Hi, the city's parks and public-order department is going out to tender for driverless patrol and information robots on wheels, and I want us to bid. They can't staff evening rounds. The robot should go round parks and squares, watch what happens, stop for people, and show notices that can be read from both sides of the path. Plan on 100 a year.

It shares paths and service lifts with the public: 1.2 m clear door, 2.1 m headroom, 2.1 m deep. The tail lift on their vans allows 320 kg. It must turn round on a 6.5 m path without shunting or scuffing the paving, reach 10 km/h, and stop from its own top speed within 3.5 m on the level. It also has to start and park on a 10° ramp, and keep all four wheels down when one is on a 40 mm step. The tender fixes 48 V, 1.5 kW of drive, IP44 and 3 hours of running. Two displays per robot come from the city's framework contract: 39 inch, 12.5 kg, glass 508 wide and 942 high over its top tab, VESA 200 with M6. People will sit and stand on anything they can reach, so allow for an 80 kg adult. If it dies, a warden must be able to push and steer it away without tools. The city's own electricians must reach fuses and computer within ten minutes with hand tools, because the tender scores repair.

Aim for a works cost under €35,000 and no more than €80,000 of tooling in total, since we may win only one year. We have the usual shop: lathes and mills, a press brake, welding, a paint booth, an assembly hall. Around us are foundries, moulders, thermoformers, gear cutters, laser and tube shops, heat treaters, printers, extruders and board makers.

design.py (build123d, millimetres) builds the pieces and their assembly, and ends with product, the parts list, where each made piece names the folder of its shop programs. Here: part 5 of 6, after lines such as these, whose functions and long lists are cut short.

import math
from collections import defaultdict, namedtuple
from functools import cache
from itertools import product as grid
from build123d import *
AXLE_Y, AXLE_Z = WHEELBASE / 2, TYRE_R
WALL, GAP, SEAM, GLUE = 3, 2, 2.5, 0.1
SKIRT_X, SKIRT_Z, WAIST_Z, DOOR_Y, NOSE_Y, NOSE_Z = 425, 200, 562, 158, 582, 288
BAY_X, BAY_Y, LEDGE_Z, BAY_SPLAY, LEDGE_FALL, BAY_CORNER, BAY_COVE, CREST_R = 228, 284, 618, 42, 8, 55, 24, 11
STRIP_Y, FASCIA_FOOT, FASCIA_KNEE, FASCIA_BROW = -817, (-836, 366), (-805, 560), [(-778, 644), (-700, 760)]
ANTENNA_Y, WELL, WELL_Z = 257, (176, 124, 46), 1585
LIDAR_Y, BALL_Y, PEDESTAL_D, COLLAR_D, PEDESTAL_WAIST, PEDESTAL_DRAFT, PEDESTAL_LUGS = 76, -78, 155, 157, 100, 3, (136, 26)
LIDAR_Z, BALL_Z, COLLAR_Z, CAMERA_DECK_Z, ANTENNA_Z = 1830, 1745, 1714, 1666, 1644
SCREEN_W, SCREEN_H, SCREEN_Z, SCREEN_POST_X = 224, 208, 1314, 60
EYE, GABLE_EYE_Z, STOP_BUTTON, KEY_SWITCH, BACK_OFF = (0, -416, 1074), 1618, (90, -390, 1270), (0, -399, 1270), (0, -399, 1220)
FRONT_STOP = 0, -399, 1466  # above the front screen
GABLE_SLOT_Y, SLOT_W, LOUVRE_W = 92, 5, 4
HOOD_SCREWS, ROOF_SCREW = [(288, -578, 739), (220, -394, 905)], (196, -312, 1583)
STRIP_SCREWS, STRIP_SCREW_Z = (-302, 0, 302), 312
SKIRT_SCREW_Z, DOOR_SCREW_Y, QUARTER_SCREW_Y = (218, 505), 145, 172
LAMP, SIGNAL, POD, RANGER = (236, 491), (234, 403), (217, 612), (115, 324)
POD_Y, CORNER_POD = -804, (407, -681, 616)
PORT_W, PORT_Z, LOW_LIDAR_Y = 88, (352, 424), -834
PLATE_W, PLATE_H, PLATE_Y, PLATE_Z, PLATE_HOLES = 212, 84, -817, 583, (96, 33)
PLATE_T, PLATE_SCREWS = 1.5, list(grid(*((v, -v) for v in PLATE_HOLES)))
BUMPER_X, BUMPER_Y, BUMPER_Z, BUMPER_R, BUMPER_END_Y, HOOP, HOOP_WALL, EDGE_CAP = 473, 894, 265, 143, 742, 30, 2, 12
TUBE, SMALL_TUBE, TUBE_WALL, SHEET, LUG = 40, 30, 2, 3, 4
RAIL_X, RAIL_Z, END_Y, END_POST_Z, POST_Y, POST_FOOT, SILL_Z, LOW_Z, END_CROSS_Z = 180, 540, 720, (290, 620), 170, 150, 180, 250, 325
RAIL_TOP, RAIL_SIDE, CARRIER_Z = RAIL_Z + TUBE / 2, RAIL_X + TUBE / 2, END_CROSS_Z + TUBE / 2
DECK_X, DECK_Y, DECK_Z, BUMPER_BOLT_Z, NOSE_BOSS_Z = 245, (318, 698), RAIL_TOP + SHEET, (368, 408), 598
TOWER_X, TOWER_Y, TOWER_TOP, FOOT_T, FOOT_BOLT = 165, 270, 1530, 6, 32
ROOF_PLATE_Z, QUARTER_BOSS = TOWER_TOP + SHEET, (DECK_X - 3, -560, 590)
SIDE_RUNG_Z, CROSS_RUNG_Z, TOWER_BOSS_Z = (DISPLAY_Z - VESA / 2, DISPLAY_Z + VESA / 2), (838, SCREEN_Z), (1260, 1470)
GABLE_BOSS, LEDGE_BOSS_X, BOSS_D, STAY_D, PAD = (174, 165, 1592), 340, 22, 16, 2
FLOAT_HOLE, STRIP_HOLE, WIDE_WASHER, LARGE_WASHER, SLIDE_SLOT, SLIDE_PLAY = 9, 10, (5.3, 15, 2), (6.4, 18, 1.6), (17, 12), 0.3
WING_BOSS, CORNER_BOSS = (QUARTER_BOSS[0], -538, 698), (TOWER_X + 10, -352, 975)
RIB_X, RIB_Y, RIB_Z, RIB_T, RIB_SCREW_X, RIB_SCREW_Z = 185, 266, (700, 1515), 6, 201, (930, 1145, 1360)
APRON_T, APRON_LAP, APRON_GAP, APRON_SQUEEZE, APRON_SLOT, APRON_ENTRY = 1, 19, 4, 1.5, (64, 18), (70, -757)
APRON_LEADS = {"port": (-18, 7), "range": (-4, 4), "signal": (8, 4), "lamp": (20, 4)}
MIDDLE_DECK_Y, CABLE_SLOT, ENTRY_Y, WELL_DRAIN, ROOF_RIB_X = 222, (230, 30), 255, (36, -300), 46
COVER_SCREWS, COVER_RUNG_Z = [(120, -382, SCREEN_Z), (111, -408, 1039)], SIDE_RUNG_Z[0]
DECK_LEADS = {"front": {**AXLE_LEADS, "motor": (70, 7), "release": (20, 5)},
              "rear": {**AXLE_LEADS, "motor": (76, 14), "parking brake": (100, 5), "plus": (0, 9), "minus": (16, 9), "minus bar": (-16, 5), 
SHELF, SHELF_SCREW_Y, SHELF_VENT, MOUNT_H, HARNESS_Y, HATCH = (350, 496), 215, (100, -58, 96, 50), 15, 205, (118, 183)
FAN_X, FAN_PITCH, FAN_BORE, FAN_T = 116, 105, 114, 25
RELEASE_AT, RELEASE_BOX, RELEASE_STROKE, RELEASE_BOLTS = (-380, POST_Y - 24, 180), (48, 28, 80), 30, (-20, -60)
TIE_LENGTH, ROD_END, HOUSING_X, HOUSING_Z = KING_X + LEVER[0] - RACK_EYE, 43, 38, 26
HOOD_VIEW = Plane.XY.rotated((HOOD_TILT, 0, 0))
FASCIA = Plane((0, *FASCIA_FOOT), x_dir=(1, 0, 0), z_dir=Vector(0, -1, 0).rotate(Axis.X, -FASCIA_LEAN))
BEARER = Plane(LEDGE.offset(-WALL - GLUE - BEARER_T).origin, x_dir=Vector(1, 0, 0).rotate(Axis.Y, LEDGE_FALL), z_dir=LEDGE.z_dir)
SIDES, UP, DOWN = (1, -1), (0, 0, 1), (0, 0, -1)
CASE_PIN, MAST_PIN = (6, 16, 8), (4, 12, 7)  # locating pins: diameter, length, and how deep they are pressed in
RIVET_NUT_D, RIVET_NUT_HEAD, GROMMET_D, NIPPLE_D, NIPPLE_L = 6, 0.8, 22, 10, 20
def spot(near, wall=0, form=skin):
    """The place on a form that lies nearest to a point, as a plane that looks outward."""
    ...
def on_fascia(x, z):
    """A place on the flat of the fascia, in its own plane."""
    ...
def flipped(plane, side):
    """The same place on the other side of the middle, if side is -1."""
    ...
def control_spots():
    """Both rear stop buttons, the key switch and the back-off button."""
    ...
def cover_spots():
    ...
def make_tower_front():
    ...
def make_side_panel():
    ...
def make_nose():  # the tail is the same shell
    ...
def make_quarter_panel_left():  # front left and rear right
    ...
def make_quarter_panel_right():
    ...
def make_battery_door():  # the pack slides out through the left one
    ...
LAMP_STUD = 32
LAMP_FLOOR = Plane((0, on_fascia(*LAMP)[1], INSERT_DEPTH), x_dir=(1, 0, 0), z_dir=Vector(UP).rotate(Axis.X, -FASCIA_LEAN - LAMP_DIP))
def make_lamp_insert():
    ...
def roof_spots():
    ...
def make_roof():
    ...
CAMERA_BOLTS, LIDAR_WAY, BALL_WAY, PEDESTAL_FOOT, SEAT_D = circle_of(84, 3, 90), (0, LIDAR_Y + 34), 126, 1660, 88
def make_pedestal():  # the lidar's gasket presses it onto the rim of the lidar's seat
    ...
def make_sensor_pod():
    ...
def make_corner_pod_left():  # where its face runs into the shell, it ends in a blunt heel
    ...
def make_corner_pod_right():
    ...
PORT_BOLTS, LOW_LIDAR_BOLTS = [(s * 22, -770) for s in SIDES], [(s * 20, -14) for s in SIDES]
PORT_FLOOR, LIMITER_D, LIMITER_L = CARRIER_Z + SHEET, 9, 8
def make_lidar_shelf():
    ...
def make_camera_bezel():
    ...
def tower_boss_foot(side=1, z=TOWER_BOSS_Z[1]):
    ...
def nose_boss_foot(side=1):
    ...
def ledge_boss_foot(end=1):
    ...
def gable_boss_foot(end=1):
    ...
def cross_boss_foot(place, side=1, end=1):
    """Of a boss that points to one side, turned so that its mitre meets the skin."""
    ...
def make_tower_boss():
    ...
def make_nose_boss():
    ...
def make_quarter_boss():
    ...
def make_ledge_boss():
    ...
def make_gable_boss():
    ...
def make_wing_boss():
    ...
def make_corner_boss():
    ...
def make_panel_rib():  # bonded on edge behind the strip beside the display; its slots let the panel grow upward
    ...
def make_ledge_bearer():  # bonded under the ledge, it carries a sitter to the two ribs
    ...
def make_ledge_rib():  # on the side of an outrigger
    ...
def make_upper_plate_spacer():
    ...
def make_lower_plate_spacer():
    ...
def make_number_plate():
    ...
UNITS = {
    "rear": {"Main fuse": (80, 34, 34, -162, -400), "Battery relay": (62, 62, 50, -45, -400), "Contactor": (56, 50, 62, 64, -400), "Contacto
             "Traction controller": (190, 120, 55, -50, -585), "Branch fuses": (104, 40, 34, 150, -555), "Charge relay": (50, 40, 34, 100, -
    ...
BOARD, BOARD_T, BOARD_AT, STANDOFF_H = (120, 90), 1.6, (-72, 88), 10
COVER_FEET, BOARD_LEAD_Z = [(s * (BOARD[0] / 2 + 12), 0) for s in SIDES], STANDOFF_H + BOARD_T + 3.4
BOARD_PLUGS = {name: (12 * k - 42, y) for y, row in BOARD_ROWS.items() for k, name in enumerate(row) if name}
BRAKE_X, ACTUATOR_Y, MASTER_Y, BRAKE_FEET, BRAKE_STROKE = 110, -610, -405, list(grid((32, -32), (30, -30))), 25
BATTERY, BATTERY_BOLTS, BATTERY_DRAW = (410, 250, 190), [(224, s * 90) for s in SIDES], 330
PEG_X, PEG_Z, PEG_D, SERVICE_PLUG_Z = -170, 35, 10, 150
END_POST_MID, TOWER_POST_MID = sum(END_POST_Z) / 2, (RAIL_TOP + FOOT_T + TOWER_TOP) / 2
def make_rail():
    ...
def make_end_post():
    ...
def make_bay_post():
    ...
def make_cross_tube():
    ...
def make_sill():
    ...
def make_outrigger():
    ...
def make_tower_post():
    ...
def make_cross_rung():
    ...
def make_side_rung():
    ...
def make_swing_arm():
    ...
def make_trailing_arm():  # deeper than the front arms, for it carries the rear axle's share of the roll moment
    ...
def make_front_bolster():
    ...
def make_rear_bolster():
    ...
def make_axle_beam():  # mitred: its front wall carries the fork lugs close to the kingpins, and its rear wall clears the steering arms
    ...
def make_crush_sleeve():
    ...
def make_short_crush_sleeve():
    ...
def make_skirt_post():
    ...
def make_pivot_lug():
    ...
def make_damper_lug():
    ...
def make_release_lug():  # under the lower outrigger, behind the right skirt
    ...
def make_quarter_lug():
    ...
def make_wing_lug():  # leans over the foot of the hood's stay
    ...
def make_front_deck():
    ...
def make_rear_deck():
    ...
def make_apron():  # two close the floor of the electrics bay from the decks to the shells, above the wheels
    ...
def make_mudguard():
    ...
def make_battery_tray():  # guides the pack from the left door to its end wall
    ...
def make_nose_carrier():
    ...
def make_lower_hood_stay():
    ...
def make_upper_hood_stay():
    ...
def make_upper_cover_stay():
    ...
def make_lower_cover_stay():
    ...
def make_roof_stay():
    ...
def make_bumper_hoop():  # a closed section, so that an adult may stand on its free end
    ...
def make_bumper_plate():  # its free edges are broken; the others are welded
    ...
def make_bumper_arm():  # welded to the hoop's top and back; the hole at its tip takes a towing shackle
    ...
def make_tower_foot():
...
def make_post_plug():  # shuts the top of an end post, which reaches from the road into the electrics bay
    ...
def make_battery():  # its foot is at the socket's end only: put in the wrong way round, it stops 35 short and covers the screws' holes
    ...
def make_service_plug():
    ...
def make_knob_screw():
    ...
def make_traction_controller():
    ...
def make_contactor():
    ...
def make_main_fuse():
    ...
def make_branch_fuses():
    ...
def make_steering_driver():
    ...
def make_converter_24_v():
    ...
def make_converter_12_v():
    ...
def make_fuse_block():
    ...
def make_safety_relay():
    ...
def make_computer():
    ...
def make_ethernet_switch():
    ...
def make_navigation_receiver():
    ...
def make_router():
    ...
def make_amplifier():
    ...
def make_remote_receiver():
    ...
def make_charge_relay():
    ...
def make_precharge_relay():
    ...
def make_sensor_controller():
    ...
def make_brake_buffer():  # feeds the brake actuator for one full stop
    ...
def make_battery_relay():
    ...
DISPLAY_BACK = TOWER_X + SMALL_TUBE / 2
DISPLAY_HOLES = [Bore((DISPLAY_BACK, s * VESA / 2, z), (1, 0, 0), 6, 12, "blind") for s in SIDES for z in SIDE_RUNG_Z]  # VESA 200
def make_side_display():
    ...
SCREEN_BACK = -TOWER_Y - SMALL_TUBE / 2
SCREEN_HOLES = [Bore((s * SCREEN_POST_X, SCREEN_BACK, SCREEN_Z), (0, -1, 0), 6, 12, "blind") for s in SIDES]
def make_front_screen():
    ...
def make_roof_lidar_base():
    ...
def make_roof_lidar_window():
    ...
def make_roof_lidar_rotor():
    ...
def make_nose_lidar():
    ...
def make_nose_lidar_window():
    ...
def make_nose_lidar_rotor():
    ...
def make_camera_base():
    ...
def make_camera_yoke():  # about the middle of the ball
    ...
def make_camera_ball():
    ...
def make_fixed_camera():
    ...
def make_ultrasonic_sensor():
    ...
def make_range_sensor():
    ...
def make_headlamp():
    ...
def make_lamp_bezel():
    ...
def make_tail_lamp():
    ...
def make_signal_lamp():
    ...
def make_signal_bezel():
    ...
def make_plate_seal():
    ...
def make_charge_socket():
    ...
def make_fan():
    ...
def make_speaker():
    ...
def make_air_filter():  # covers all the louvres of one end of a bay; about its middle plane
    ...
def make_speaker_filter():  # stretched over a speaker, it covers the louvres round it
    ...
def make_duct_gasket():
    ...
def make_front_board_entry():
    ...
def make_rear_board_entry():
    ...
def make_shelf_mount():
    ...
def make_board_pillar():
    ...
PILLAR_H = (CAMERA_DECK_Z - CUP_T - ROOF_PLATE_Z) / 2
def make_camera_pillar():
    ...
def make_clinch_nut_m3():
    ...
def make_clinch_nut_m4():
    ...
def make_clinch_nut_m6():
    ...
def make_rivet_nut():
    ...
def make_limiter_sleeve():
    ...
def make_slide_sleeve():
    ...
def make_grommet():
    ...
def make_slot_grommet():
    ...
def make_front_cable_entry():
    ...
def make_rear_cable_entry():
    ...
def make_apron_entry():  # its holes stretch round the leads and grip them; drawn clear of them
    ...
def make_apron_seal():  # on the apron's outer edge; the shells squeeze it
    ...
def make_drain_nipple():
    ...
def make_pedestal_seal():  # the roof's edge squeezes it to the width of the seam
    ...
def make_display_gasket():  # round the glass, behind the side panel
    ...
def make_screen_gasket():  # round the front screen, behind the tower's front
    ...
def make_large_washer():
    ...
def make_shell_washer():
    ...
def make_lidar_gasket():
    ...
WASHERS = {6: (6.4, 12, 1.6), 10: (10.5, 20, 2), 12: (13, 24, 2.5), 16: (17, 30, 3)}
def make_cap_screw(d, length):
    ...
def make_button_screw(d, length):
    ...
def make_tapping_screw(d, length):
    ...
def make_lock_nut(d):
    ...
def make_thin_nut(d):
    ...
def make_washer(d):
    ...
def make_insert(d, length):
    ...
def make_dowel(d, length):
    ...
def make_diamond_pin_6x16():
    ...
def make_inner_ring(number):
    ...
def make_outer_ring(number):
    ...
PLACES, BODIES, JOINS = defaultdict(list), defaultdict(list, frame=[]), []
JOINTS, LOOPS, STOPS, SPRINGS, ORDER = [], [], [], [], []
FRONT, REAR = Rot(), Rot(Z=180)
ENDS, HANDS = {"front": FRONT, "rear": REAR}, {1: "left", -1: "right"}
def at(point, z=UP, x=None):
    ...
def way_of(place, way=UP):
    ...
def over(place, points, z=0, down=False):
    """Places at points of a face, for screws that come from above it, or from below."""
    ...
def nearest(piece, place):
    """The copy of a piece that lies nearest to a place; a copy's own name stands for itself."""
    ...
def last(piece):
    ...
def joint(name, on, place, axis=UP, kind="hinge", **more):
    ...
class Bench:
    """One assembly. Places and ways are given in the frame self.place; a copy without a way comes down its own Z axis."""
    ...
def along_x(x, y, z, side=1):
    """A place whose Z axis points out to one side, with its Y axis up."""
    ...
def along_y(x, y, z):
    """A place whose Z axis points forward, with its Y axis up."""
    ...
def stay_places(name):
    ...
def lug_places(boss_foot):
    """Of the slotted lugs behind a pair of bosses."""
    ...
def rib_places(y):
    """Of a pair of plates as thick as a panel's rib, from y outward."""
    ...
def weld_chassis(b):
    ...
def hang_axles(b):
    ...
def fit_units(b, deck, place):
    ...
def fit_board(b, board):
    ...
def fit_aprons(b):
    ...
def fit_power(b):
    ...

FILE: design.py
def fit_tower(b):
    t, top = Bench("tower"), Pos(Z=ROOF_PLATE_Z)
    t.sheet("Roof plate", Pos(Z=TOWER_TOP), ROOF_PLATE_HOLES)
    t.put("Tower post", [Pos(s * TOWER_X, u * TOWER_Y, TOWER_POST_MID) for s, u in grid(SIDES, SIDES)], DOWN, weld="Roof plate")
    for t.place in ENDS.values():
        posts = lambda *spots: [nearest("Tower post", t.place * Pos(x * TOWER_X, y * TOWER_Y)) for x, y in spots]
        t.put("Cross rung", [along_x(0, -TOWER_Y, z) for z in CROSS_RUNG_Z], (0, -1, 0), weld=posts((1, -1), (-1, -1)))
        t.put("Side rung", [along_y(TOWER_X, 0, z) for z in SIDE_RUNG_Z], (1, 0, 0), weld=posts((1, -1), (1, 1)))
        t.put("Tower foot", [Pos(TOWER_X, s * TOWER_Y, RAIL_TOP) for s in SIDES], DOWN, weld="Tower post")
        t.put("Upper hood stay", stay_places("Upper hood stay"), weld="Cross rung")
        t.put("Roof stay", stay_places("Roof stay"), weld="Roof plate")
        t.put("Gable lug", [along_x(GABLE_BOSS[0], s * GABLE_BOSS[1], GABLE_BOSS[2]) for s in SIDES], UP, weld="Roof plate")
        t.put("Rib lug", [Pos(RIB_SCREW_X, 0, z) * p for z in RIB_SCREW_Z for p in rib_places(RIB_Y - (RIB_T + LIMITER_L) / 2)], (1, 0, 0), weld="Tower post")
        t.put("Roof rib", along_x(ROOF_RIB_X, 0, ROOF_PLATE_Z), UP, weld="Roof plate")
        t.put("Short crush sleeve", [along_x(TOWER_X, *h.at[1:]) for h in DISPLAY_HOLES], weld="Side rung")
    t.put("Cross rung", along_x(0, -TOWER_Y, COVER_RUNG_Z), (0, -1, 0), weld=posts((1, -1), (-1, -1)))
    for piece in ("Upper cover stay", "Lower cover stay"):
        t.put(piece, stay_places(piece), weld="Cross rung")
    t.place = FRONT
    t.put("Corner lug", lug_places(CORNER_BOSS), (0, -1, 0), weld="Tower post")
    t.put("Short crush sleeve", [along_y(s * TOWER_X, -TOWER_Y, z) for s in SIDES for z in TOWER_BOSS_Z], weld="Tower post")
    t.put("Short crush sleeve", [along_y(s * SCREEN_POST_X, -TOWER_Y, SCREEN_Z) for s in SIDES], weld="Cross rung")
    t.put("Grommet", over(FRONT, ROOF_WAYS, TOWER_TOP), travel=20, snap="Roof plate")
    for hand, t.place in zip(HANDS.values(), ENDS.values()):
        fan, duct = Pos(FAN_X, 0, TOWER_TOP - FAN_T), Bench(f"{hand} duct", place=t.place)
        t.put("Fan", fan, DOWN)
        t.screws(4, 35, over(fan, FAN_BOLTS, 0, True))
        duct.put("Fan duct", top * Pos(FAN_X))
        duct.put("Duct mouth", [along_x(sum(MOUTH_X) / 2, s * GABLE_SLOT_Y, MOUTH_Z) for s in SIDES], weld=last("Fan duct"))
        t.fit(duct, UP, 60)
        t.screws(4, 10, over(top * Pos(FAN_X), DUCT_SCREWS, DUCT_T))
    t.place = FRONT
    head, ball, base = Bench("ball camera"), Pos(0, BALL_Y, BALL_Z), Pos(0, BALL_Y, CAMERA_DECK_Z)
    head.step([head.copy("Camera base", base), head.copy("Camera yoke", ball, "pan"), head.copy("Camera ball", ball, "tilt")], UP)
    head.put("Drip cup", base, DOWN)
    for z in (-CUP_T, -CUP_T - PILLAR_H):
        head.put("Camera pillar", over(base, CAMERA_BOLTS, z, True))
    t.fit(head, UP, 330)
    t.screws(4, 10, over(top * Pos(Y=BALL_Y), CAMERA_BOLTS, -SHEET, True))
    t.put("Antenna stem", [top * Pos(Y=s * ANTENNA_Y) for s in SIDES])
    t.nuts(16, over(top, [(0, s * ANTENNA_Y) for s in SIDES], -SHEET, True))
    joint("pan", "frame", ball, range=[-180, 180])
    joint("tilt", "pan", ball, (-1, 0, 0), range=[-15, 90])

    lower, upper = (Pos(Z=z + SMALL_TUBE / 2 + RIVET_NUT_HEAD) for z in SIDE_RUNG_Z)
    t.put("Rivet nut", [p for level in (lower, upper) for p in over(level, SHELF_BOLTS, -RIVET_NUT_HEAD)], travel=20, press="Side rung")
    t.put("Shelf mount", over(lower, SHELF_BOLTS), travel=20)
    for name, place, holes, screw in (("computer", lower * Pos(Z=MOUNT_H), COMPUTER_SHELF_HOLES, 8), ("fan", upper, FAN_SHELF_HOLES, 12)):
        tray = Bench(f"{name} shelf")
        tray.sheet(f"{name.title()} shelf", place, holes)
        tray.put("Slot grommet", [place * Pos(Y=s * HARNESS_Y) for s in SIDES], travel=20, snap=f"{name.title()} shelf")
        fit_units(tray, name, place * Pos(Z=SHEET))
        if name == "fan":
            fit_board(tray, place * Pos(*BOARD_AT, SHEET))
        t.fit(tray, UP, 10, (400, 0, 0))
        t.screws(4, screw, over(place, SHELF_BOLTS, SHEET))
    b.fit(t, UP, 300)
    for s, u in grid(SIDES, SIDES):
        b.bolts(8, 60, TUBE + FOOT_T, [Pos(s * RAIL_X, u * TOWER_Y + v * FOOT_BOLT, RAIL_TOP + FOOT_T) for v in SIDES])
        b.onward((0, -u * 25, 0), (s * 300, 0, 0))
    for b.place in ENDS.values():
        b.put("Side display", way=(1, 0, 0))
        b.screws(6, 40, [along_x(DISPLAY_BACK - SMALL_TUBE, *h.at[1:], -1) for h in DISPLAY_HOLES])
        b.put("Display gasket", way=(1, 0, 0), glue=last("Side display"))
    b.place = FRONT
    b.put("Front screen", way=(0, -1, 0))
    b.screws(6, 40, [at((h.at[0], SCREEN_BACK + SMALL_TUBE, SCREEN_Z), (0, 1, 0)) for h in SCREEN_HOLES])
    b.put("Screen gasket", way=(0, -1, 0), glue="Front screen")


INSERT = FASCIA.offset(-WALL - 0.1).location * Rot(Y=180)


def fit_bosses(b, piece, feet, shell):
    b.put(piece, [foot.location for foot in feet], tuple(-feet[0].z_dir), glue=shell)
    b.standard("Boss insert", "INSERT M6x12", [foot.location * Rot(X=180) for foot in feet], "brass", travel=20, press=piece)


def dress_nose(end):
    b, ahead = Bench(f"{end} shell", place=ENDS[end]), (0, -1, 0)
    b.put("Nose")
    nose = last("Nose")
    b.put("Lamp insert", INSERT, glue=nose)
    lamps = [INSERT * LAMP_FLOOR.location * Pos(s * LAMP[0]) * Rot(Y=180) for s in SIDES]
    b.put("Lamp bezel", lamps, glue=last("Lamp insert"))
    b.put("Headlamp" if end == "front" else "Tail lamp", lamps)
    studs = [p for lamp in lamps for p in over(lamp, [(s * LAMP_STUD, 0) for s in SIDES], -WALL, True)]
    b.put("Shell washer", studs, travel=20)
    b.nuts(5, [p * Pos(Z=PAD) for p in studs])
    for piece in ("Signal lamp", "Signal bezel"):
        b.put(piece, [FASCIA.location * Pos(*on_fascia(s * SIGNAL[0], SIGNAL[1]), 0.1) for s in SIDES], glue=nose)
    b.put("Range sensor", [along_y(s * RANGER[0], STRIP_Y - 0.1, RANGER[1]) for s in SIDES], glue=nose)
    fit_bosses(b, "Nose boss", [nose_boss_foot(s) for s in SIDES], nose)
    for s, hand in HANDS.items():
        b.put(f"Nose seal {hand}", way=(-s, 0, 0), travel=20, glue=nose)
        b.put("Sensor pod", Pos(s * POD[0]), ahead, glue=nose)
        b.put("Ultrasonic sensor", along_y(s * POD[0], POD_Y, POD[1]), glue=last("Sensor pod"))
        b.put(f"Corner pod {hand}", way=(s, 0, 0), glue=nose)
        b.put("Ultrasonic sensor", along_x(s * CORNER_POD[0], *CORNER_POD[1:], s), glue=last(f"Corner pod {hand}"))
    for piece in ("Upper plate spacer", "Lower plate spacer"):
        b.put(piece, [Pos(s * PLATE_HOLES[0]) for s in SIDES], ahead, glue=nose)
    b.put("Number plate", along_y(0, PLATE_Y, PLATE_Z))
    b.screws(4.2, 13, over(along_y(0, PLATE_Y, PLATE_Z), PLATE_SCREWS, PLATE_T), "Tapping screw")
    b.put("Plate seal", along_y(-18, PLATE_Y - PLATE_T, PLATE_Z + 32), glue=last("Number plate"))
    return b


def behind_louvres(end):
    """The inside of one end of the left bay."""
    splay = math.radians(BAY_SPLAY)
    inward = Vector(-math.sin(splay), end * math.cos(splay), 0)
    return at(Vector(BAY_X + 56, end * (BAY_Y + 56 * math.tan(splay)), 708) + inward * (WALL + 0.1), inward, inward.cross(Vector(UP)))


def screw_shell(b, piece, planes, seats, way, travel=80, *moves, place=FRONT):
    """A shell on rubber washers that stick to their seats, with a wide washer and a screw from outside at each plane."""
    for p, seat in zip(planes, seats):
        b.put("Shell washer", p.offset(-WALL - PAD).location, travel=10, glue=seat)
    if isinstance(piece, Bench):
        b.fit(piece, way, travel, *moves)
    else:
        b.put(piece, place, way, travel)
    b.put("Wide washer", [p.offset(GLUE / 2).location for p in planes], travel=10)
    b.screws(5, 16, [p.offset(GLUE / 2 + WIDE_WASHER[2]).location for p in planes], "Button screw")


def slide_boss(b, foot, *moves):
    """The screw clamps a sleeve to the boss, and the sleeve slides in the slot of the lug."""
    head = foot.offset(-LUG - SLIDE_PLAY).location * Rot(X=180)
    b.put("Slide sleeve", head, travel=22)
    b.onward(*moves)
    b.washed_screw(20, head, *moves)


def fit_shells(b):
    shelf = Bench("nose lidar")
    lidar = Pos(0, LOW_LIDAR_Y, PORT_Z[0] + 10)
    shelf.put("Lidar shelf")
    shelf.step([shelf.copy("Nose lidar", lidar), shelf.copy("Nose lidar window", lidar), shelf.copy("Nose lidar rotor", lidar, "nose lidar")], UP)
    shelf.screws(3, 10, over(lidar, LOW_LIDAR_BOLTS, -4, True))
    b.fit(shelf, UP, 40)
    b.put("Charge socket", REAR, travel=40)
    joint("nose lidar", "frame", lidar * Pos(Z=40))
    for hand, b.place in zip(HANDS.values(), ENDS.values()):
        side = Bench(f"{hand} side", place=b.place)
        side.put("Side panel")
        panel = last("Side panel")
        for seal, turn in zip(HANDS.values(), ENDS.values()):
            side.put(f"Side seal {seal}", turn, (-1, 0, 0), glue=panel)
        side.put("Ledge bearer", BEARER.location, DOWN, glue=panel)
        fit_bosses(side, "Ledge boss", [ledge_boss_foot(s) for s in SIDES], last("Ledge bearer"))
        fit_bosses(side, "Gable boss", [gable_boss_foot(s) for s in SIDES], panel)
        fit_bosses(side, "Wing boss", [cross_boss_foot(WING_BOSS, end=s) for s in SIDES], panel)
        side.put("Panel rib", rib_places(RIB_Y), (-1, 0, 0), glue=panel)
        side.put("Fixed camera", along_x(BAY_X + 0.1, 0, GABLE_EYE_Z), glue=panel)
        side.put("Duct gasket", [along_x(BAY_X - WALL, s * GABLE_SLOT_Y, MOUTH_Z, -1) for s in SIDES], glue=panel)
        rear = 1 if hand == "left" else -1
        side.put("Speaker", behind_louvres(rear), glue=panel)
        for piece, s in (("Air filter", -rear), ("Speaker filter", rear)):
            side.put(piece, behind_louvres(s) * Pos(Z=5) * Rot(X=180) * Rot(Y=90 - 90 * s), tuple(way_of(behind_louvres(s))), glue=panel)
        b.fit(side, (1, 0, 0), 300)
        for s in SIDES:  # the panel is fixed at its ledge, and slides everywhere else
            b.washed_screw(55, ledge_boss_foot(s).offset(-TUBE).location * Rot(X=180), (0, -s * 80, 0), (200, 0, 0))
            slide_boss(b, gable_boss_foot(s))
            slide_boss(b, cross_boss_foot(WING_BOSS, end=s))
            for z in RIB_SCREW_Z:
                seat = at((RIB_SCREW_X, s * (RIB_Y + (RIB_T - LIMITER_L) / 2), z), (0, s, 0))
                b.put("Limiter sleeve", seat, travel=12)
                b.washed_screw(16, seat * Pos(Z=LIMITER_L))
    for end, b.place in ENDS.items():
        b.put("Limiter sleeve", over(FRONT, PORT_BOLTS, PORT_FLOOR), travel=20)
        b.washers(6, over(FRONT, PORT_BOLTS, PORT_FLOOR + 8))
        b.screws(6, 20, over(FRONT, PORT_BOLTS, PORT_FLOOR + 8 + WASHERS[6][2]))
        b.fit(dress_nose(end), (0, -1, 0), 400)
        for x in STRIP_SCREWS:
            b.washed_screw(12, along_y(x, STRIP_Y, STRIP_SCREW_Z), kind="Button screw")
        skirt = lambda s, ys: [Plane(along_x(s * SKIRT_X, y, z, s)) for y in ys for z in SKIRT_SCREW_Z]
        for s, hand in HANDS.items():
            b.washed_screw(55, nose_boss_foot(s).offset(-TUBE).location * Rot(X=180), (0, 80, 15), (0, 0, 400))
            quarter = Bench(f"{end} quarter {hand}", place=b.place)
            quarter.put(f"Quarter panel {hand}")
            fit_bosses(quarter, "Quarter boss", [cross_boss_foot(QUARTER_BOSS, s)], last(f"Quarter panel {hand}"))
            screw_shell(b, quarter, skirt(s, [-QUARTER_SCREW_Y]), ["Skirt post"] * 2, (s, 0, 0), 220)
            b.inner_screw(6, 20, cross_boss_foot(QUARTER_BOSS, s).offset(-LUG).location * Rot(X=180), (0, 0, 400))
        screw_shell(b, "Battery door", skirt(1, [DOOR_SCREW_Y, -DOOR_SCREW_Y]), ["Skirt post"] * 4, (1, 0, 0), place=along_x(SKIRT_X - WALL, 0, 0))


def dress_tower(end):
    b, panel = Bench(f"tower {end}", place=ENDS[end]), f"Tower {end}"
    b.put(panel)
    b.put("Camera bezel", way=(0, -1, 0), glue=panel)
    b.put("Fixed camera", spot(EYE).offset(15).location, glue=last("Camera bezel"))
    return b


def close_tower(b):
    b.place, front = FRONT, dress_tower("front")
    feet = [tower_boss_foot(s, z) for s in SIDES for z in TOWER_BOSS_Z]
    fit_bosses(front, "Tower boss", feet, "Tower front")
    for s in SIDES:
        fit_bosses(front, "Corner boss", [cross_boss_foot(CORNER_BOSS, s)], "Tower front")
    front.put("Stop button", spot(FRONT_STOP).location)
    front.put("Ring nut", spot(FRONT_STOP).offset(-WALL - 0.3).location * Rot(X=180))
    b.fit(front, (0, -1, 0), 150)
    for s in SIDES:
        slide_boss(b, cross_boss_foot(CORNER_BOSS, s), (-s * 40, 0, -80), (0, -400, 0))
    for foot in feet:
        b.inner_screw(6, 45, foot.offset(-SMALL_TUBE).location * Rot(X=180), (foot.x_dir.X * (HATCH[0] - TOWER_X), 40, 30), (0, 0, 500))

    roof = Bench("roof")
    roof.put("Roof")
    roof.put("Roof seal", way=DOWN, glue="Roof")
    roof.put("Grommet", [Pos(0, s * ANTENNA_Y, WELL_Z - WALL) for s in SIDES], snap="Roof")
    roof.put("Drain nipple", [turn * Pos(*WELL_DRAIN, WELL_Z + GLUE) for turn in ENDS.values()], glue="Roof")
    screw_shell(b, roof, roof_spots(), ["Roof stay"] * 4, UP, 350)
    b.put("Roof cap", [p.location for p in roof_spots()], travel=10, press="Wide washer")

    mast, foot, lidar = Bench("lidar mast"), Pos(0, LIDAR_Y, ROOF_PLATE_Z), Pos(0, LIDAR_Y, LIDAR_Z + 0.8 * PAD)
    seat = foot * Pos(Z=MAST_H)
    mast.put("Lidar mast", foot)
    mast.standard("Dowel 4x12", "ISO2338 4x12", over(foot, MAST_DOWELS, MAST_PIN[2], True) + over(seat, MAST_DOWELS, -MAST_PIN[2]), "steel", travel=15, press="Lidar mast")
    mast.put("Lidar seat", seat)
    mast.screws(6, 20, over(seat, MAST_BOLTS, SEAT_H - SEAT_POCKET[1]))
    mast.locating_pins(MAST_PIN, seat * Pos(Z=SEAT_H), LIDAR_DOWELS, "Lidar seat")
    mast.put("Pedestal", travel=200)
    mast.put("Pedestal seal", travel=200, glue="Pedestal")
    mast.put("Lidar gasket", Pos(0, LIDAR_Y, LIDAR_Z))
    mast.step([mast.copy("Roof lidar base", lidar), mast.copy("Roof lidar window", lidar), mast.copy("Roof lidar rotor", lidar, "roof lidar")], UP)
    mast.screws(5, 25, over(seat, LIDAR_BOLTS, 0, True))
    b.fit(mast, UP, 300)
    b.screws(6, 16, over(foot, MAST_BOLTS, -SHEET, True))
    b.onward((0, 0, -60), (0, 500, 0))
    b.put("Antenna", [Pos(0, s * ANTENNA_Y, ANTENNA_Z) for s in SIDES])
    joint("roof lidar", "frame", lidar * Pos(Z=50))

    b.place, cover = REAR, dress_tower("rear")
    cover.put("Stop button", [p.location for p in control_spots()[:2]])
    cover.put("Key switch", control_spots()[2].location)
    cover.put("Back-off button", control_spots()[3].location)
    cover.put("Ring nut", [p.offset(-WALL - 0.3).location * Rot(X=180) for p in control_spots()])
    screw_shell(b, cover, cover_spots(), ["Upper cover stay"] * 2 + ["Lower cover stay"] * 2, (0, -0.8, -0.6), 55, (0, -150, 0))
    for end, b.place in ENDS.items():
        hood, spots = Bench(f"{end} hood", place=b.place * HOOD_VIEW.location), [flipped(spot(p), s) for p in HOOD_SCREWS for s in SIDES]
        hood.put("Hood")
        hood.put("Hood seal", glue=last("Hood"))
        screw_shell(b, hood, spots, ["Lower hood stay"] * 2 + ["Upper hood stay"] * 2, tuple(HOOD_VIEW.z_dir), 30)
        b.put("Screw cover", [p.location for p in spots], travel=10, press="Wide washer")


def lay_out():
    robot = Bench("robot")
    for stage in (weld_chassis, hang_axles, fit_aprons, fit_power, fit_tower, fit_shells, close_tower):
        stage(robot)
    ORDER.extend(robot.steps)


def placed(name, piece):
    return [place * piece for place in PLACES[name]]


# ======== Harness. Each end is a run of points from its plug to the level of a loom; looms meet in two risers.

UNDER_DECK, DECK_LOOM, COMPUTER_LOOM, FAN_LOOM, ROOF_LOOM = 485, 680, 1140, 1285, 1470
NOSE_LOOM_Y, DROP_Y, PLUG_PITCH, RELEASE_LOOM = APRON_ENTRY[1], 270, 10, 450
# Diameter and jacket
PLUS, MINUS, PHASES, FEED = (9, "red rubber"), (9, "black rubber"), (14, "orange rubber"), (7, "orange rubber")
POWER, SIGNALS, DATA, HOSE, BOWDEN = (5, "black rubber"), (4, "grey rubber"), (5, "blue rubber"), (6, "black rubber"), (5, "black plastic")

def harness():
    cables, taken = [], defaultdict(int)

    def beside(what, pitch=PLUG_PITCH, most=19):
        """The next free place in a row, counted outward from its middle."""
        taken[what] += 1
        k = (taken[what] - 1) % most + 1
        return k // 2 * (-1) ** k * pitch

    def run(start, *moves, turn=FRONT):
        """Points from a start; each move gives the coordinates that change."""
        points = [tuple(start)]
        for move in moves:
            points.append(tuple(move.get(axis, value) for axis, value in zip("xyz", points[-1])))
        return [("frame", (turn * Pos(p)).position) for p in points]

    def moving(body, points):
        return [(body, points[0][1]), *points[1:]]

    def lay(kind, points):
        d, finish = kind
        stations = [(*points[0], (points[1][1] - points[0][1]).normalized())]
        for k, ((_, a), (body, p), (_, b)) in enumerate(zip(points, points[1:], points[2:])):
            back = min(5 * d, (p - a).length * (0.48 if k else 0.95), (b - p).length * (0.48 if k < len(points) - 3 else 0.95))
            bend = [(body, p + (q - p).normalized() * back, (q - p).normalized() * s) for q, s in ((a, -1), (b, 1))]
            stations += bend if points[k][0] == body else []
        stations.append((*points[-1], (points[-1][1] - points[-2][1]).normalized()))
        cables.append({"d": d, "finish": finish, "through": [[body, [round(v, 1) for v in p], [round(v, 3) for v in way]] for body, p, way in stations]})

    def link(kind, one, other):
        one, other = (socket(*end, 4 * kind[0]) if isinstance(end, tuple) else end for end in (one, other))
        a, b = one[-1][1], other[-1][1]
        if abs(a.Z - b.Z) > 1:
            # From the upper shelf each lead takes the riser on its own side, so that none lies over the fuses or the board
            side = math.copysign(1, next((p.Y - UNITS["fan"]["Fuse block"][4] for p in (a, b) if abs(p.Z - FAN_LOOM) < 1), a.Y + b.Y))
            lanes = (Vector(5 * k, side * HARNESS_Y + 5 * (-1) ** k) for k in (beside(side, 1, 41) for _ in range(41)))
            lane = next(p for p in lanes if all(math.dist((p.X, p.Y), (q.X, q.Y)) > 8 * kind[0] for q in (a, b)))
            one = one + run((lane.X, lane.Y, a.Z), {"z": b.Z})
        lay(kind, one + other[::-1])

    def socket(name, side, stub):
        deck, (length, width, *_) = next((deck, units[name]) for deck, units in UNITS.items() if name in units)
        pitch, (piece, _, copy) = {"rear": 16, "front": 12}.get(deck, 8), name.partition("-")
        mouth = PLACES[piece][int(copy or 1) - 1].position + Vector(beside((name, side), pitch, (length - 24) // (2 * pitch) * 2 + 1), side * (width / 2 + 5), 11.5)
        return run(mouth, {"y": mouth.Y + side * stub}, {"z": {"computer": COMPUTER_LOOM, "fan": FAN_LOOM}.get(deck, DECK_LOOM)})

    def plug(name):
        x, y = BOARD_PLUGS[name]
        mouth = PLACES["Board cover"][0].position + Vector(x, math.copysign(BOARD[1] / 2, y), BOARD_LEAD_Z)
        return run(mouth, {"y": mouth.Y + math.copysign(50, y)}, {"z": FAN_LOOM})

    def aisle(points):
        """On from the rear of the upper shelf, between the board and the fuses."""
        return points + run((4 + beside("aisle", 5), 183, FAN_LOOM), {"y": 115})

    def through_apron(lead, side, start, *moves, turn=FRONT):
        """From behind the fascia, up through the lead's own hole in an apron."""
        x = side * (APRON_ENTRY[0] + APRON_LEADS[lead][0])
        return run(start, *moves, {"y": NOSE_LOOM_Y}, {"x": x}, {"z": 620}, {"y": -700, "z": DECK_LOOM}, turn=turn)

    def through_deck(lead, points):
        """On from under a deck, up through the lead's own hole in the cable entry."""
        start = points[-1][1]
        x = DECK_LEADS["rear" if start.Y > 0 else "front"][lead][0]
        aside = [{"x": x}] if abs(start.X - x) > 1 else []
        grip = [{"z": DECK_Z + 10}] if len(points) == 1 else []  # a motor's lead hangs in a free bow up to here
        return points[:-1] + run(start, *aside, {"y": math.copysign(ENTRY_Y, start.Y)}, *grip, {"z": DECK_LOOM})

    def battery(lead):
        top = PLACES["Battery"][0].position + Vector(BATTERY[0] / 2 + 40, beside("service plug", 12), SERVICE_PLUG_Z + 20)
        return through_deck(lead, run(top, {"z": UNDER_DECK}, {"y": top.Y + 90}))

    def behind(piece, k, depth):
        return (PLACES[piece][k] * Pos(Z=-depth)).position

    def drive_motor(lead):
        box = PLACES["Drive motor"][0].position + Vector(DECK_LEADS["rear"][lead][0], -30, 72)
        return moving("rear swing", through_deck(lead, run(box)))

    def steering_motor(lead):
        box = PLACES["Steering motor"][0].position + Vector(DECK_LEADS["front"][lead][0], 60, HOUSING_Z + 48)
        return moving("front beam", through_deck(lead, run(box)))

    # 48 V
    link(PLUS, battery("plus"), ("Main fuse", -1))
    for one, other, side in (("Main fuse", "Battery relay", 1), ("Battery relay", "Contactor", -1), ("Contactor", "Contactor-2", 1), ("Contactor-2", "Traction controller", -1)):
        link(PLUS, (one, side), (other, side))
    link(MINUS, battery("minus"), ("Traction controller", -1))
    for kind, end in ((FEED, ("Main fuse", 1)), (POWER, ("Battery relay", -1)), (POWER, ("Contactor-2", -1)), (SIGNALS, ("Battery relay", 1)), (FEED, ("Charge relay", 1))):
        link(kind, end, ("Branch fuses", 1))
    for kind, end in ((POWER, battery("minus bar")), (FEED, ("Steering driver", -1)), (FEED, ("Converter 24 V", 1)), (POWER, ("Precharge relay", -1))):
        link(kind, end, ("Branch fuses", -1))
    link(POWER, ("Precharge relay", -1), ("Traction controller", 1))
    link(FEED, ("Converter 24 V", 1), ("Converter 12 V", -1))
    charge_socket = lambda side: through_apron("port", side, (0, -786, sum(PORT_Z) / 2 + 10 * side), turn=REAR)
    link(FEED, charge_socket(-1), ("Charge relay", -1))
    for kind, lead in ((PHASES, "motor"), (SIGNALS, "encoder")):
        link(kind, drive_motor(lead), ("Traction controller", -1))
    for kind, lead in ((FEED, "motor"), (SIGNALS, "encoder")):
        link(kind, steering_motor(lead), ("Steering driver", 1))

    # 24 V and 12 V
    for name, side in (("Converter 24 V", 1), ("Converter 12 V", -1)):
        link(FEED, (name, -side), ("Fuse block", side))
    actuator = lambda x: run((BRAKE_X + x, ACTUATOR_Y + 35, DECK_Z + 73), {"y": ACTUATOR_Y + 60}, {"z": DECK_LOOM})
    display = lambda s, y: run((s * (DISPLAY_BACK + 5), y, COMPUTER_LOOM), {"x": s * 135})
    screen = lambda x: run((x, -340, FAN_LOOM), {"y": -DROP_Y})
    roof_lidar = lambda x: run((x, LIDAR_WAY[1], PLACES["Roof lidar base"][0].position.Z), {"z": ROOF_LOOM})
    ball_camera = lambda x: run((x, BALL_Y, CAMERA_DECK_Z), {"z": ROOF_LOOM})
    nose_lidar = lambda side: through_apron("port", side, (4 * side, LOW_LIDAR_Y + 36, PORT_Z[0] + 24))
    for load in (("Computer", 1), ("Brake buffer", 1), *(display(s, 135) for s in SIDES)):
        link(POWER, load, ("Fuse block", 1))
    link(POWER, ("Brake buffer", 1), actuator(10))
    link(POWER, aisle(socket("Fuse block", 1, 20)), ("Safety relay", 1))
    for load in (aisle(plug("supply")), screen(8), roof_lidar(4), ball_camera(4), nose_lidar(1), ("Ethernet switch", -1), ("Navigation receiver", -1),
                 ("Router", 1), ("Amplifier", 1), ("Remote receiver", 1), ("Sensor controller", 1)):
        link(POWER, load, ("Fuse block", -1))

    # Key and stop circuits
    link(SIGNALS, run(behind("Key switch", 0, 38), {"y": DROP_Y + 30, "z": FAN_LOOM}), ("Branch fuses", -1))
    outer_coil = socket("Contactor-2", -1, 16) + run((-100, DECK_Y[0], DECK_LOOM))
    for kind, end in ((SIGNALS, ("Contactor", -1)), (SIGNALS, outer_coil), (SIGNALS, ("Precharge relay", -1)), (POWER, ("Traction controller", -1)), (POWER, drive_motor("parking brake")),
                      (SIGNALS, ("Steering driver", 1)), (SIGNALS, ("Brake buffer", 1)), (SIGNALS, ("Remote receiver", 1)), (SIGNALS, plug("safety"))):
        link(kind, end, ("Safety relay", -1))
    link(SIGNALS, actuator(0), ("Brake buffer", 1))  # the stop input's lead passes the buffer's terminals, and shares its jacket with the buffer's contact
    for piece, k in (("Stop button", 1), ("Stop button", 2), ("Back-off button", 0)):
        link(SIGNALS, aisle(run(behind(piece, k, 38), {"y": DROP_Y + 45, "z": FAN_LOOM})), ("Safety relay", 1))
    for turn in ENDS.values():
        edge = run((0, -BUMPER_Y, BUMPER_Z), {"y": 30 - END_Y}, {"z": UNDER_DECK + 15}, turn=turn)
        link(SIGNALS, through_deck("safety edge", edge), ("Safety relay", 1))
    release = lambda y, z: run(behind("Release housing", 0, RELEASE_BOX[2]) + Vector(0, y), {"x": -RAIL_SIDE - 50}, {"y": 110 + y, "z": 260}, {"z": z})
    for interlock in (charge_socket(1), through_deck("release", release(15, UNDER_DECK))):
        link(SIGNALS, interlock, ("Safety relay", 1))
    link(SIGNALS, run(behind("Stop button", 0, 38), {"y": -DROP_Y - 40}, {"z": FAN_LOOM}), ("Safety relay", 1))  # down behind the front screen

    # Bowden cables from the release handle to the three holding brakes
    mouth = lambda piece, point: (PLACES[piece][0] * Pos(point)).position
    link(BOWDEN, moving("rear swing", run(mouth("Drive motor", MOTOR_RELEASE), {"z": RELEASE_LOOM}, {"x": 130}, {"y": 115})), release(5, RELEASE_LOOM))
    link(BOWDEN, moving("front beam", run(mouth("Steering motor", STEER_RELEASE), {"z": RELEASE_LOOM}, {"y": -POST_Y - 60}, {"y": 95})), release(-15, RELEASE_LOOM))
    link(BOWDEN, through_deck("release", release(-5, UNDER_DECK) + run((-100, 105, UNDER_DECK), {"y": -100})), run((BRAKE_X, ACTUATOR_Y - 61, DECK_Z + 94), {"z": DECK_LOOM}))

    # CAN, Ethernet, video, sound and aerials
    for one, other in ((plug("CAN"), ("Computer", -1)), (("Computer", -1), ("Steering driver", 1)), (("Steering driver", -1), actuator(-8)), (actuator(-15), ("Sensor controller", -1)),
                       (("Sensor controller", 1), ("Traction controller", -1)), (("Traction controller", -1), battery("CAN")), (("Computer", 1), ("Amplifier", 1))):
        link(SIGNALS, one, other)
    for end in (roof_lidar(-4), ball_camera(-4), nose_lidar(-1), ("Router", 1), ("Navigation receiver", -1), ("Computer", -1)):
        link(DATA, end, ("Ethernet switch", -1))
    link(DATA, screen(-8), ("Computer", -1))
    for k, s in enumerate(SIDES):
        link(DATA, display(s, -135), ("Computer", -1))
        link(SIGNALS, run(behind("Fixed camera", k, 30), {"x": s * (MOUTH_X[0] + 8)}, {"z": ROOF_PLATE_Z + DUCT[2] + 5}, {"x": s * 3}, {"z": ROOF_LOOM}), ("Computer", 1))
        link(SIGNALS, run(behind("Fixed camera", 2 + k, 30), {"y": -s * 350}, {"y": -s * DROP_Y, "z": COMPUTER_LOOM}), ("Computer", -s))
        link(SIGNALS, run((0, s * ANTENNA_Y, ANTENNA_Z + 16), {"z": ROOF_LOOM}), ("Navigation receiver", -1))
        link(SIGNALS, run(behind("Speaker", k, -32), {"x": s * 215, "y": 410, "z": DECK_LOOM}, {"x": s * 120}), ("Amplifier", 1))
        link(SIGNALS, run(PLACES["Fan"][k].position + Vector(-s * 36, -60, 12), {"y": -76}, {"z": ROOF_LOOM}), plug(f"{HANDS[s]} fan"))

    # Lamps, ultrasonic sensors and brake hoses
    for (end, turn), (k, s) in grid(ENDS.items(), enumerate(SIDES)):
        corner, channel = f"{end} {HANDS[s if end == 'front' else -s]}", ("Sensor controller", -1 if end == "front" else 1)
        link(SIGNALS, through_apron("lamp", s, behind("Headlamp", 1 - k, 10), turn=turn), plug(f"{corner} lamp"))
        link(SIGNALS, through_apron("signal", s, behind("Signal lamp", k, 0), turn=turn), plug(f"{corner} signal"))
        link(SIGNALS, through_apron("range", s, behind("Range sensor", k, 16) + Vector(0, 0, 12), {"z": 385}, turn=turn), channel)
        onward = [{"x": s * 60, "y": -DROP_Y - 100}] * (end == "rear")
        link(SIGNALS, run(behind("Ultrasonic sensor", 2 * k, 32), {"y": -690}, {"z": DECK_LOOM}, *onward, turn=turn), channel)
        link(SIGNALS, run(behind("Ultrasonic sensor", 2 * k + 1, 32), {"x": s * 240}, {"z": DECK_LOOM}, *onward, turn=turn), channel)
        hose = run((s * (SPINDLE_FACE - 8), -AXLE_Y, AXLE_Z + 108), {"x": s * 250}, {"x": s * 235, "y": -365, "z": UNDER_DECK}, turn=turn)
        hose = through_deck("left hose" if hose[0][1].X > 0 else "right hose", hose)
        port = run((BRAKE_X - 17, MASTER_Y - 36 + beside("ports", 10), DECK_Z + BRAKE_AXIS), {"x": BRAKE_X - 45}, {"z": DECK_LOOM})
        link(HOSE, moving(f"{HANDS[s]} knuckle" if end == "front" else "rear swing", hose), port)

    # Drain tubes from the camera's cup and the antennas' wells, down through the decks
    cup, *decks, front_well, rear_well = (behind("Drain nipple", k, NIPPLE_L) for k in range(len(PLACES["Drain nipple"])))
    spout = PLACES["Drip cup"][0].position + Vector(CUP_SPOUT)
    lay(HOSE, run(spout, {"z": ROOF_PLATE_Z + 55}, {"x": cup.X, "y": spout.Y - 45, "z": ROOF_PLATE_Z + 32}, {"y": cup.Y, "z": ROOF_PLATE_Z + 26}, {"z": cup.Z}))
    for well, nipple in zip((front_well, rear_well), decks):
        lay(HOSE, run(well, {"z": nipple.Z}))
    return cables


if __name__ == "__main__":
    lay_out()
    assembly = Compound(children=[
        *placed("Rail", make_rail()),  # Rail
        *placed("Cross tube", make_cross_tube()),  # Cross tube
        *placed("Bay post", make_bay_post()),  # Bay post
        *placed("Sill", make_sill()),  # Sill
        *placed("Battery tray", make_battery_tray()),  # Battery tray
        *placed("Clinch nut M6", make_clinch_nut_m6()),  # Clinch nut M6
        *placed("End post", make_end_post()),  # End post
        *placed("Nose carrier", make_nose_carrier()),  # Nose carrier
        *placed("Crush sleeve", make_crush_sleeve()),  # Crush sleeve
        *placed("Outrigger", make_outrigger()),  # Outrigger
        *placed("Short crush sleeve", make_short_crush_sleeve()),  # Short crush sleeve
        *placed("Pivot lug", make_pivot_lug()),  # Pivot lug
        *placed("Damper lug", make_damper_lug()),  # Damper lug
        *placed("Mudguard", make_mudguard()),  # Mudguard
        *placed("Skirt post", make_skirt_post()),  # Skirt post
        *placed("Front deck", make_front_deck()),  # Front deck
        *placed("Clinch nut M4", make_clinch_nut_m4()),  # Clinch nut M4
        *placed("Quarter lug", make_quarter_lug()),  # Quarter lug
        *placed("Lower hood stay", make_lower_hood_stay()),  # Lower hood stay
        *placed("Rear deck", make_rear_deck()),  # Rear deck
        *placed("Middle deck", make_middle_deck()),  # Middle deck
        *placed("Axle beam", make_axle_beam()),  # Axle beam
        *placed("Beam cheek", make_beam_cheek()),  # Beam cheek
        *placed("Swing arm", make_swing_arm()),  # Swing arm
        *placed("Eye sleeve", make_eye_sleeve()),  # Eye sleeve
        *placed("Front bolster", make_front_bolster()),  # Front bolster
        *placed("Rear bolster", make_rear_bolster()),  # Rear bolster
        *placed("Bolster sleeve", make_bolster_sleeve()),  # Bolster sleeve
        *placed("Rocker tube", make_rocker_tube()),  # Rocker tube
        *placed("Rocker pin", make_rocker_pin()),  # Rocker pin
        *placed("Fork lug", make_fork_lug()),  # Fork lug
        *placed("Pivot bush", make_pivot_bush()),  # Pivot bush
        *placed("Buffer seat", make_buffer_seat()),  # Buffer seat
        *placed("Roll buffer", make_roll_buffer()),  # Roll buffer
        *placed("Cap screw M10x16", make_cap_screw(10, 16)),  # Cap screw M10x16
        *placed("Rack housing", make_rack_housing()),  # Rack housing
        *placed("Rack bush", make_rack_bush()),  # Rack bush
        *placed("Inner ring 6001", make_inner_ring(6001)),  # Inner ring 6001
        *placed("Outer ring 6001", make_outer_ring(6001)),  # Outer ring 6001
        *placed("Rack", make_rack()),  # Rack
        *placed("Steering motor", make_steering_motor()),  # Steering motor
        *placed("Steering shaft", make_steering_shaft()),  # Steering shaft
        *placed("Steering pinion", make_steering_pinion()),  # Steering pinion
        *placed("Cap screw M6x65", make_cap_screw(6, 65)),  # Cap screw M6x65
        *placed("Rack boot", make_rack_boot()),  # Rack boot
        *placed("Rack collar", make_rack_collar()),  # Rack collar
        *placed("Collar pin", make_collar_pin()),  # Collar pin
        *placed("Cap screw M8x55", make_cap_screw(8, 55)),  # Cap screw M8x55
        *placed("Knuckle", make_knuckle()),  # Knuckle
        *placed("Kingpin bush", make_kingpin_bush()),  # Kingpin bush
        *placed("Kingpin", make_kingpin()),  # Kingpin
        *placed("Washer M12", make_washer(12)),  # Washer M12
        *placed("Lock nut M12", make_lock_nut(12)),  # Lock nut M12
        *placed("Caliper carrier", make_caliper_carrier()),  # Caliper carrier
        *placed("Spindle", make_spindle()),  # Spindle
        *placed("Cap screw M8x25", make_cap_screw(8, 25)),  # Cap screw M8x25
        *placed("Front hub", make_front_hub()),  # Front hub
        *placed("Wheel stud", make_wheel_stud()),  # Wheel stud
        *placed("Brake disc", make_brake_disc()),  # Brake disc
        *placed("Button screw M6x16", make_button_screw(6, 16)),  # Button screw M6x16
        *placed("Inner ring 6204", make_inner_ring(6204)),  # Inner ring 6204
        *placed("Outer ring 6204", make_outer_ring(6204)),  # Outer ring 6204
        *placed("Hub spacer", make_hub_spacer()),  # Hub spacer
        *placed("Washer M16", make_washer(16)),  # Washer M16
        *placed("Lock nut M16", make_lock_nut(16)),  # Lock nut M16
        *placed("Caliper", make_caliper()),  # Caliper
        *placed("Cap screw M8x20", make_cap_screw(8, 20)),  # Cap screw M8x20
        *placed("Tie rod", make_tie_rod()),  # Tie rod
        *placed("Thin nut M10", make_thin_nut(10)),  # Thin nut M10
        *placed("Rod end", make_rod_end()),  # Rod end
        *placed("Rod end ball", make_rod_end_ball()),  # Rod end ball
        *placed("Washer M10", make_washer(10)),  # Washer M10
        *placed("Lock nut M10", make_lock_nut(10)),  # Lock nut M10
        *placed("Cap screw M10x45", make_cap_screw(10, 45)),  # Cap screw M10x45
        *placed("Cap screw M10x60", make_cap_screw(10, 60)),  # Cap screw M10x60
        *placed("Damper body", make_damper_body()),  # Damper body
        *placed("Damper rod", make_damper_rod()),  # Damper rod
        *placed("Damper spring", make_damper_spring()),  # Damper spring
        *placed("Bump stop", make_bump_stop()),  # Bump stop
        *placed("Cap screw M10x50", make_cap_screw(10, 50)),  # Cap screw M10x50
        *placed("Gear cover", make_gear_cover()),  # Gear cover
        *placed("Dowel 6x16", make_dowel(6, 16)),  # Dowel 6x16
        *placed("Diamond pin 6x16", make_diamond_pin_6x16()),  # Diamond pin 6x16
        *placed("Differential cage", make_differential_cage()),  # Differential cage
        *placed("Side gear", make_side_gear()),  # Side gear
        *placed("Final wheel", make_final_wheel()),  # Final wheel
        *placed("Cap screw M8x30", make_cap_screw(8, 30)),  # Cap screw M8x30
        *placed("Countershaft", make_countershaft()),  # Countershaft
        *placed("Wheel key", make_wheel_key()),  # Wheel key
        *placed("Counter wheel", make_counter_wheel()),  # Counter wheel
        *placed("Counter collar", make_counter_collar()),  # Counter collar
        *placed("Inner ring 6006", make_inner_ring(6006)),  # Inner ring 6006
        *placed("Outer ring 6006", make_outer_ring(6006)),  # Outer ring 6006
        *placed("Inner ring 6203", make_inner_ring(6203)),  # Inner ring 6203
        *placed("Outer ring 6203", make_outer_ring(6203)),  # Outer ring 6203
        *placed("Gear case", make_gear_case()),  # Gear case
        *placed("Cap screw M6x20", make_cap_screw(6, 20)),  # Cap screw M6x20
        *placed("Drive motor", make_drive_motor()),  # Drive motor
        *placed("Drive rotor", make_drive_rotor()),  # Drive rotor
        *placed("Motor pinion", make_motor_pinion()),  # Motor pinion
        *placed("Pinion washer", make_pinion_washer()),  # Pinion washer
        *placed("Cap screw M10x12", make_cap_screw(10, 12)),  # Cap screw M10x12
        *placed("Breather", make_breather()),  # Breather
        *placed("Axle flange", make_axle_flange()),  # Axle flange
        *placed("Axle tube", make_axle_tube()),  # Axle tube
        *placed("Tube cheek", make_tube_cheek()),  # Tube cheek
        *placed("Trailing arm", make_trailing_arm()),  # Trailing arm
        *placed("Trailing eye", make_trailing_eye()),  # Trailing eye
        *placed("Trailing bush", make_trailing_bush()),  # Trailing bush
        *placed("Dowel 8x20", make_dowel(8, 20)),  # Dowel 8x20
        *placed("Bearing housing", make_bearing_housing()),  # Bearing housing
        *placed("Shaft seal", make_shaft_seal()),  # Shaft seal
        *placed("Half shaft", make_half_shaft()),  # Half shaft
        *placed("Hub key", make_hub_key()),  # Hub key
        *placed("Rear hub", make_rear_hub()),  # Rear hub
        *placed("Wheel", make_wheel()),  # Wheel
        *placed("Tyre", make_tyre()),  # Tyre
        *placed("Wheel nut M12", make_wheel_nut()),  # Wheel nut M12
        *placed("Hub cap", make_hub_cap()),  # Hub cap
        *placed("Apron", make_apron()),  # Apron
        *placed("Apron entry", make_apron_entry()),  # Apron entry
        *placed("Apron seal", make_apron_seal()),  # Apron seal
        *placed("Post plug", make_post_plug()),  # Post plug
        *placed("Battery", make_battery()),  # Battery
        *placed("Knob screw", make_knob_screw()),  # Knob screw
        *placed("Service plug", make_service_plug()),  # Service plug
        *placed("Steering driver", make_steering_driver()),  # Steering driver
        *placed("Cap screw M4x10", make_cap_screw(4, 10)),  # Cap screw M4x10
        *placed("Traction controller", make_traction_controller()),  # Traction controller
        *placed("Main fuse", make_main_fuse()),  # Main fuse
        *placed("Battery relay", make_battery_relay()),  # Battery relay
        *placed("Contactor", make_contactor()),  # Contactor
        *placed("Branch fuses", make_branch_fuses()),  # Branch fuses
        *placed("Charge relay", make_charge_relay()),  # Charge relay
        *placed("Precharge relay", make_precharge_relay()),  # Precharge relay
        *placed("Sensor controller", make_sensor_controller()),  # Sensor controller
        *placed("Converter 24 V", make_converter_24_v()),  # Converter 24 V
        *placed("Converter 12 V", make_converter_12_v()),  # Converter 12 V
        *placed("Fuse block", make_fuse_block()),  # Fuse block
        *placed("Safety relay", make_safety_relay()),  # Safety relay
        *placed("Clinch nut M3", make_clinch_nut_m3()),  # Clinch nut M3
        *placed("Board pillar", make_board_pillar()),  # Board pillar
        *placed("Control board", make_control_board()),  # Control board
        *placed("Board cover", make_board_cover()),  # Board cover
        *placed("Front board entry", make_front_board_entry()),  # Front board entry
        *placed("Rear board entry", make_rear_board_entry()),  # Rear board entry
        *placed("Cap screw M3x6", make_cap_screw(3, 6)),  # Cap screw M3x6
        *placed("Brake actuator", make_brake_actuator()),  # Brake actuator
        *placed("Brake rod", make_brake_rod()),  # Brake rod
        *placed("Brake buffer", make_brake_buffer()),  # Brake buffer
        *placed("Cap screw M6x16", make_cap_screw(6, 16)),  # Cap screw M6x16
        *placed("Master cylinder", make_master_cylinder()),  # Master cylinder
        *placed("Master piston", make_master_piston()),  # Master piston
        *placed("Push rod", make_push_rod()),  # Push rod
        *placed("Release lug", make_release_lug()),  # Release lug
        *placed("Release housing", make_release_housing()),  # Release housing
        *placed("Release handle", make_release_handle()),  # Release handle
        *placed("Cap screw M6x12", make_cap_screw(6, 12)),  # Cap screw M6x12
        *placed("Front cable entry", make_front_cable_entry()),  # Front cable entry
        *placed("Drain nipple", make_drain_nipple()),  # Drain nipple
        *placed("Bumper plate", make_bumper_plate()),  # Bumper plate
        *placed("Bumper hoop", make_bumper_hoop()),  # Bumper hoop
        *placed("Bumper arm", make_bumper_arm()),  # Bumper arm
        *placed("Hoop plug", make_hoop_plug()),  # Hoop plug
        *placed("Hoop grommet", make_hoop_grommet()),  # Hoop grommet
        *placed("Safety edge", make_safety_edge()),  # Safety edge
        *placed("Cap screw M8x60", make_cap_screw(8, 60)),  # Cap screw M8x60
        *placed("Lock nut M8", make_lock_nut(8)),  # Lock nut M8
        *placed("Rear cable entry", make_rear_cable_entry()),  # Rear cable entry
        *placed("Roof plate", make_roof_plate()),  # Roof plate
        *placed("Tower post", make_tower_post()),  # Tower post
        *placed("Cross rung", make_cross_rung()),  # Cross rung
        *placed("Side rung", make_side_rung()),  # Side rung
        *placed("Tower foot", make_tower_foot()),  # Tower foot
        *placed("Upper hood stay", make_upper_hood_stay()),  # Upper hood stay
        *placed("Roof stay", make_roof_stay()),  # Roof stay
        *placed("Gable lug", make_gable_lug()),  # Gable lug
        *placed("Roof rib", make_roof_rib()),  # Roof rib
        *placed("Upper cover stay", make_upper_cover_stay()),  # Upper cover stay
        *placed("Lower cover stay", make_lower_cover_stay()),  # Lower cover stay
        *placed("Grommet", make_grommet()),  # Grommet
        *placed("Camera base", make_camera_base()),  # Camera base
        *placed("Camera yoke", make_camera_yoke()),  # Camera yoke
        *placed("Camera ball", make_camera_ball()),  # Camera ball
        *placed("Drip cup", make_drip_cup()),  # Drip cup
        *placed("Camera pillar", make_camera_pillar()),  # Camera pillar
        *placed("Antenna stem", make_antenna_stem()),  # Antenna stem
        *placed("Rivet nut", make_rivet_nut()),  # Rivet nut
        *placed("Shelf mount", make_shelf_mount()),  # Shelf mount
        *placed("Computer shelf", make_computer_shelf()),  # Computer shelf
        *placed("Slot grommet", make_slot_grommet()),  # Slot grommet
        *placed("Computer", make_computer()),  # Computer
        *placed("Ethernet switch", make_ethernet_switch()),  # Ethernet switch
        *placed("Navigation receiver", make_navigation_receiver()),  # Navigation receiver
        *placed("Cap screw M4x8", make_cap_screw(4, 8)),  # Cap screw M4x8
        *placed("Fan shelf", make_fan_shelf()),  # Fan shelf
        *placed("Router", make_router()),  # Router
        *placed("Amplifier", make_amplifier()),  # Amplifier
        *placed("Remote receiver", make_remote_receiver()),  # Remote receiver
        *placed("Fan", make_fan()),  # Fan
        *placed("Fan duct", make_fan_duct()),  # Fan duct
        *placed("Duct mouth", make_duct_mouth()),  # Duct mouth
        *placed("Duct gasket", make_duct_gasket()),  # Duct gasket
        *placed("Cap screw M4x35", make_cap_screw(4, 35)),  # Cap screw M4x35
        *placed("Cap screw M4x12", make_cap_screw(4, 12)),  # Cap screw M4x12
        *placed("Side display", make_side_display()),  # Side display
        *placed("Cap screw M6x40", make_cap_screw(6, 40)),  # Cap screw M6x40
        *placed("Front screen", make_front_screen()),  # Front screen
        *placed("Display gasket", make_display_gasket()),  # Display gasket
        *placed("Screen gasket", make_screen_gasket()),  # Screen gasket
        *placed("Lidar shelf", make_lidar_shelf()),  # Lidar shelf
        *placed("Nose lidar", make_nose_lidar()),  # Nose lidar
        *placed("Nose lidar window", make_nose_lidar_window()),  # Nose lidar window
        *placed("Nose lidar rotor", make_nose_lidar_rotor()),  # Nose lidar rotor
        *placed("Cap screw M3x10", make_cap_screw(3, 10)),  # Cap screw M3x10
        *placed("Charge socket", make_charge_socket()),  # Charge socket
        *placed("Side panel", make_side_panel()),  # Side panel
        *placed("Ledge boss", make_ledge_boss()),  # Ledge boss
        *placed("Ledge bearer", make_ledge_bearer()),  # Ledge bearer
        *placed("Ledge rib", make_ledge_rib()),  # Ledge rib
        *placed("Boss insert", make_insert(6, 12)),  # Boss insert
        *placed("Gable boss", make_gable_boss()),  # Gable boss
        *placed("Wing boss", make_wing_boss()),  # Wing boss
        *placed("Wing lug", make_wing_lug()),  # Wing lug
        *placed("Panel rib", make_panel_rib()),  # Panel rib
        *placed("Rib lug", make_rib_lug()),  # Rib lug
        *placed("Slide sleeve", make_slide_sleeve()),  # Slide sleeve
        *placed("Large washer", make_large_washer()),  # Large washer
        *placed("Fixed camera", make_fixed_camera()),  # Fixed camera
        *placed("Speaker", make_speaker()),  # Speaker
        *placed("Air filter", make_air_filter()),  # Air filter
        *placed("Speaker filter", make_speaker_filter()),  # Speaker filter
        *placed("Cap screw M6x45", make_cap_screw(6, 45)),  # Cap screw M6x45
        *placed("Limiter sleeve", make_limiter_sleeve()),  # Limiter sleeve
        *placed("Washer M6", make_washer(6)),  # Washer M6
        *placed("Nose", make_nose()),  # Nose

        *placed("Lamp insert", make_lamp_insert()),  # Lamp insert
        *placed("Headlamp", make_headlamp()),  # Headlamp
        *placed("Lamp bezel", make_lamp_bezel()),  # Lamp bezel
        *placed("Shell washer", make_shell_washer()),  # Shell washer
        *placed("Lock nut M5", make_lock_nut(5)),  # Lock nut M5
        *placed("Signal lamp", make_signal_lamp()),  # Signal lamp
        *placed("Signal bezel", make_signal_bezel()),  # Signal bezel
        *placed("Range sensor", make_range_sensor()),  # Range sensor
        *placed("Nose boss", make_nose_boss()),  # Nose boss
        *placed("Sensor pod", make_sensor_pod()),  # Sensor pod
        *placed("Ultrasonic sensor", make_ultrasonic_sensor()),  # Ultrasonic sensor
        *placed("Corner pod left", make_corner_pod_left()),  # Corner pod left
        *placed("Corner pod right", make_corner_pod_right()),  # Corner pod right
        *placed("Upper plate spacer", make_upper_plate_spacer()),  # Upper plate spacer
        *placed("Lower plate spacer", make_lower_plate_spacer()),  # Lower plate spacer
        *placed("Number plate", make_number_plate()),  # Number plate
        *placed("Tapping screw 4.2x13", make_tapping_screw(4.2, 13)),  # Tapping screw 4.2x13
        *placed("Plate seal", make_plate_seal()),  # Plate seal
        *placed("Button screw M6x12", make_button_screw(6, 12)),  # Button screw M6x12
        *placed("Cap screw M6x55", make_cap_screw(6, 55)),  # Cap screw M6x55
        *placed("Quarter panel left", make_quarter_panel_left()),  # Quarter panel left
        *placed("Quarter boss", make_quarter_boss()),  # Quarter boss
        *placed("Quarter panel right", make_quarter_panel_right()),  # Quarter panel right
        *placed("Battery door", make_battery_door()),  # Battery door
        *placed("Tail lamp", make_tail_lamp()),  # Tail lamp
        *placed("Tower front", make_tower_front()),  # Tower front
        *placed("Camera bezel", make_camera_bezel()),  # Camera bezel
        *placed("Tower boss", make_tower_boss()),  # Tower boss
        *placed("Corner boss", make_corner_boss()),  # Corner boss
        *placed("Corner lug", make_corner_lug()),  # Corner lug
        *placed("Roof", make_roof()),  # Roof
        *placed("Button screw M5x16", make_button_screw(5, 16)),  # Button screw M5x16
        *placed("Pedestal", make_pedestal()),  # Pedestal
        *placed("Pedestal seal", make_pedestal_seal()),  # Pedestal seal
        *placed("Lidar gasket", make_lidar_gasket()),  # Lidar gasket
        *placed("Roof lidar base", make_roof_lidar_base()),  # Roof lidar base
        *placed("Roof lidar window", make_roof_lidar_window()),  # Roof lidar window
        *placed("Roof lidar rotor", make_roof_lidar_rotor()),  # Roof lidar rotor
        *placed("Lidar mast", make_lidar_mast()),  # Lidar mast
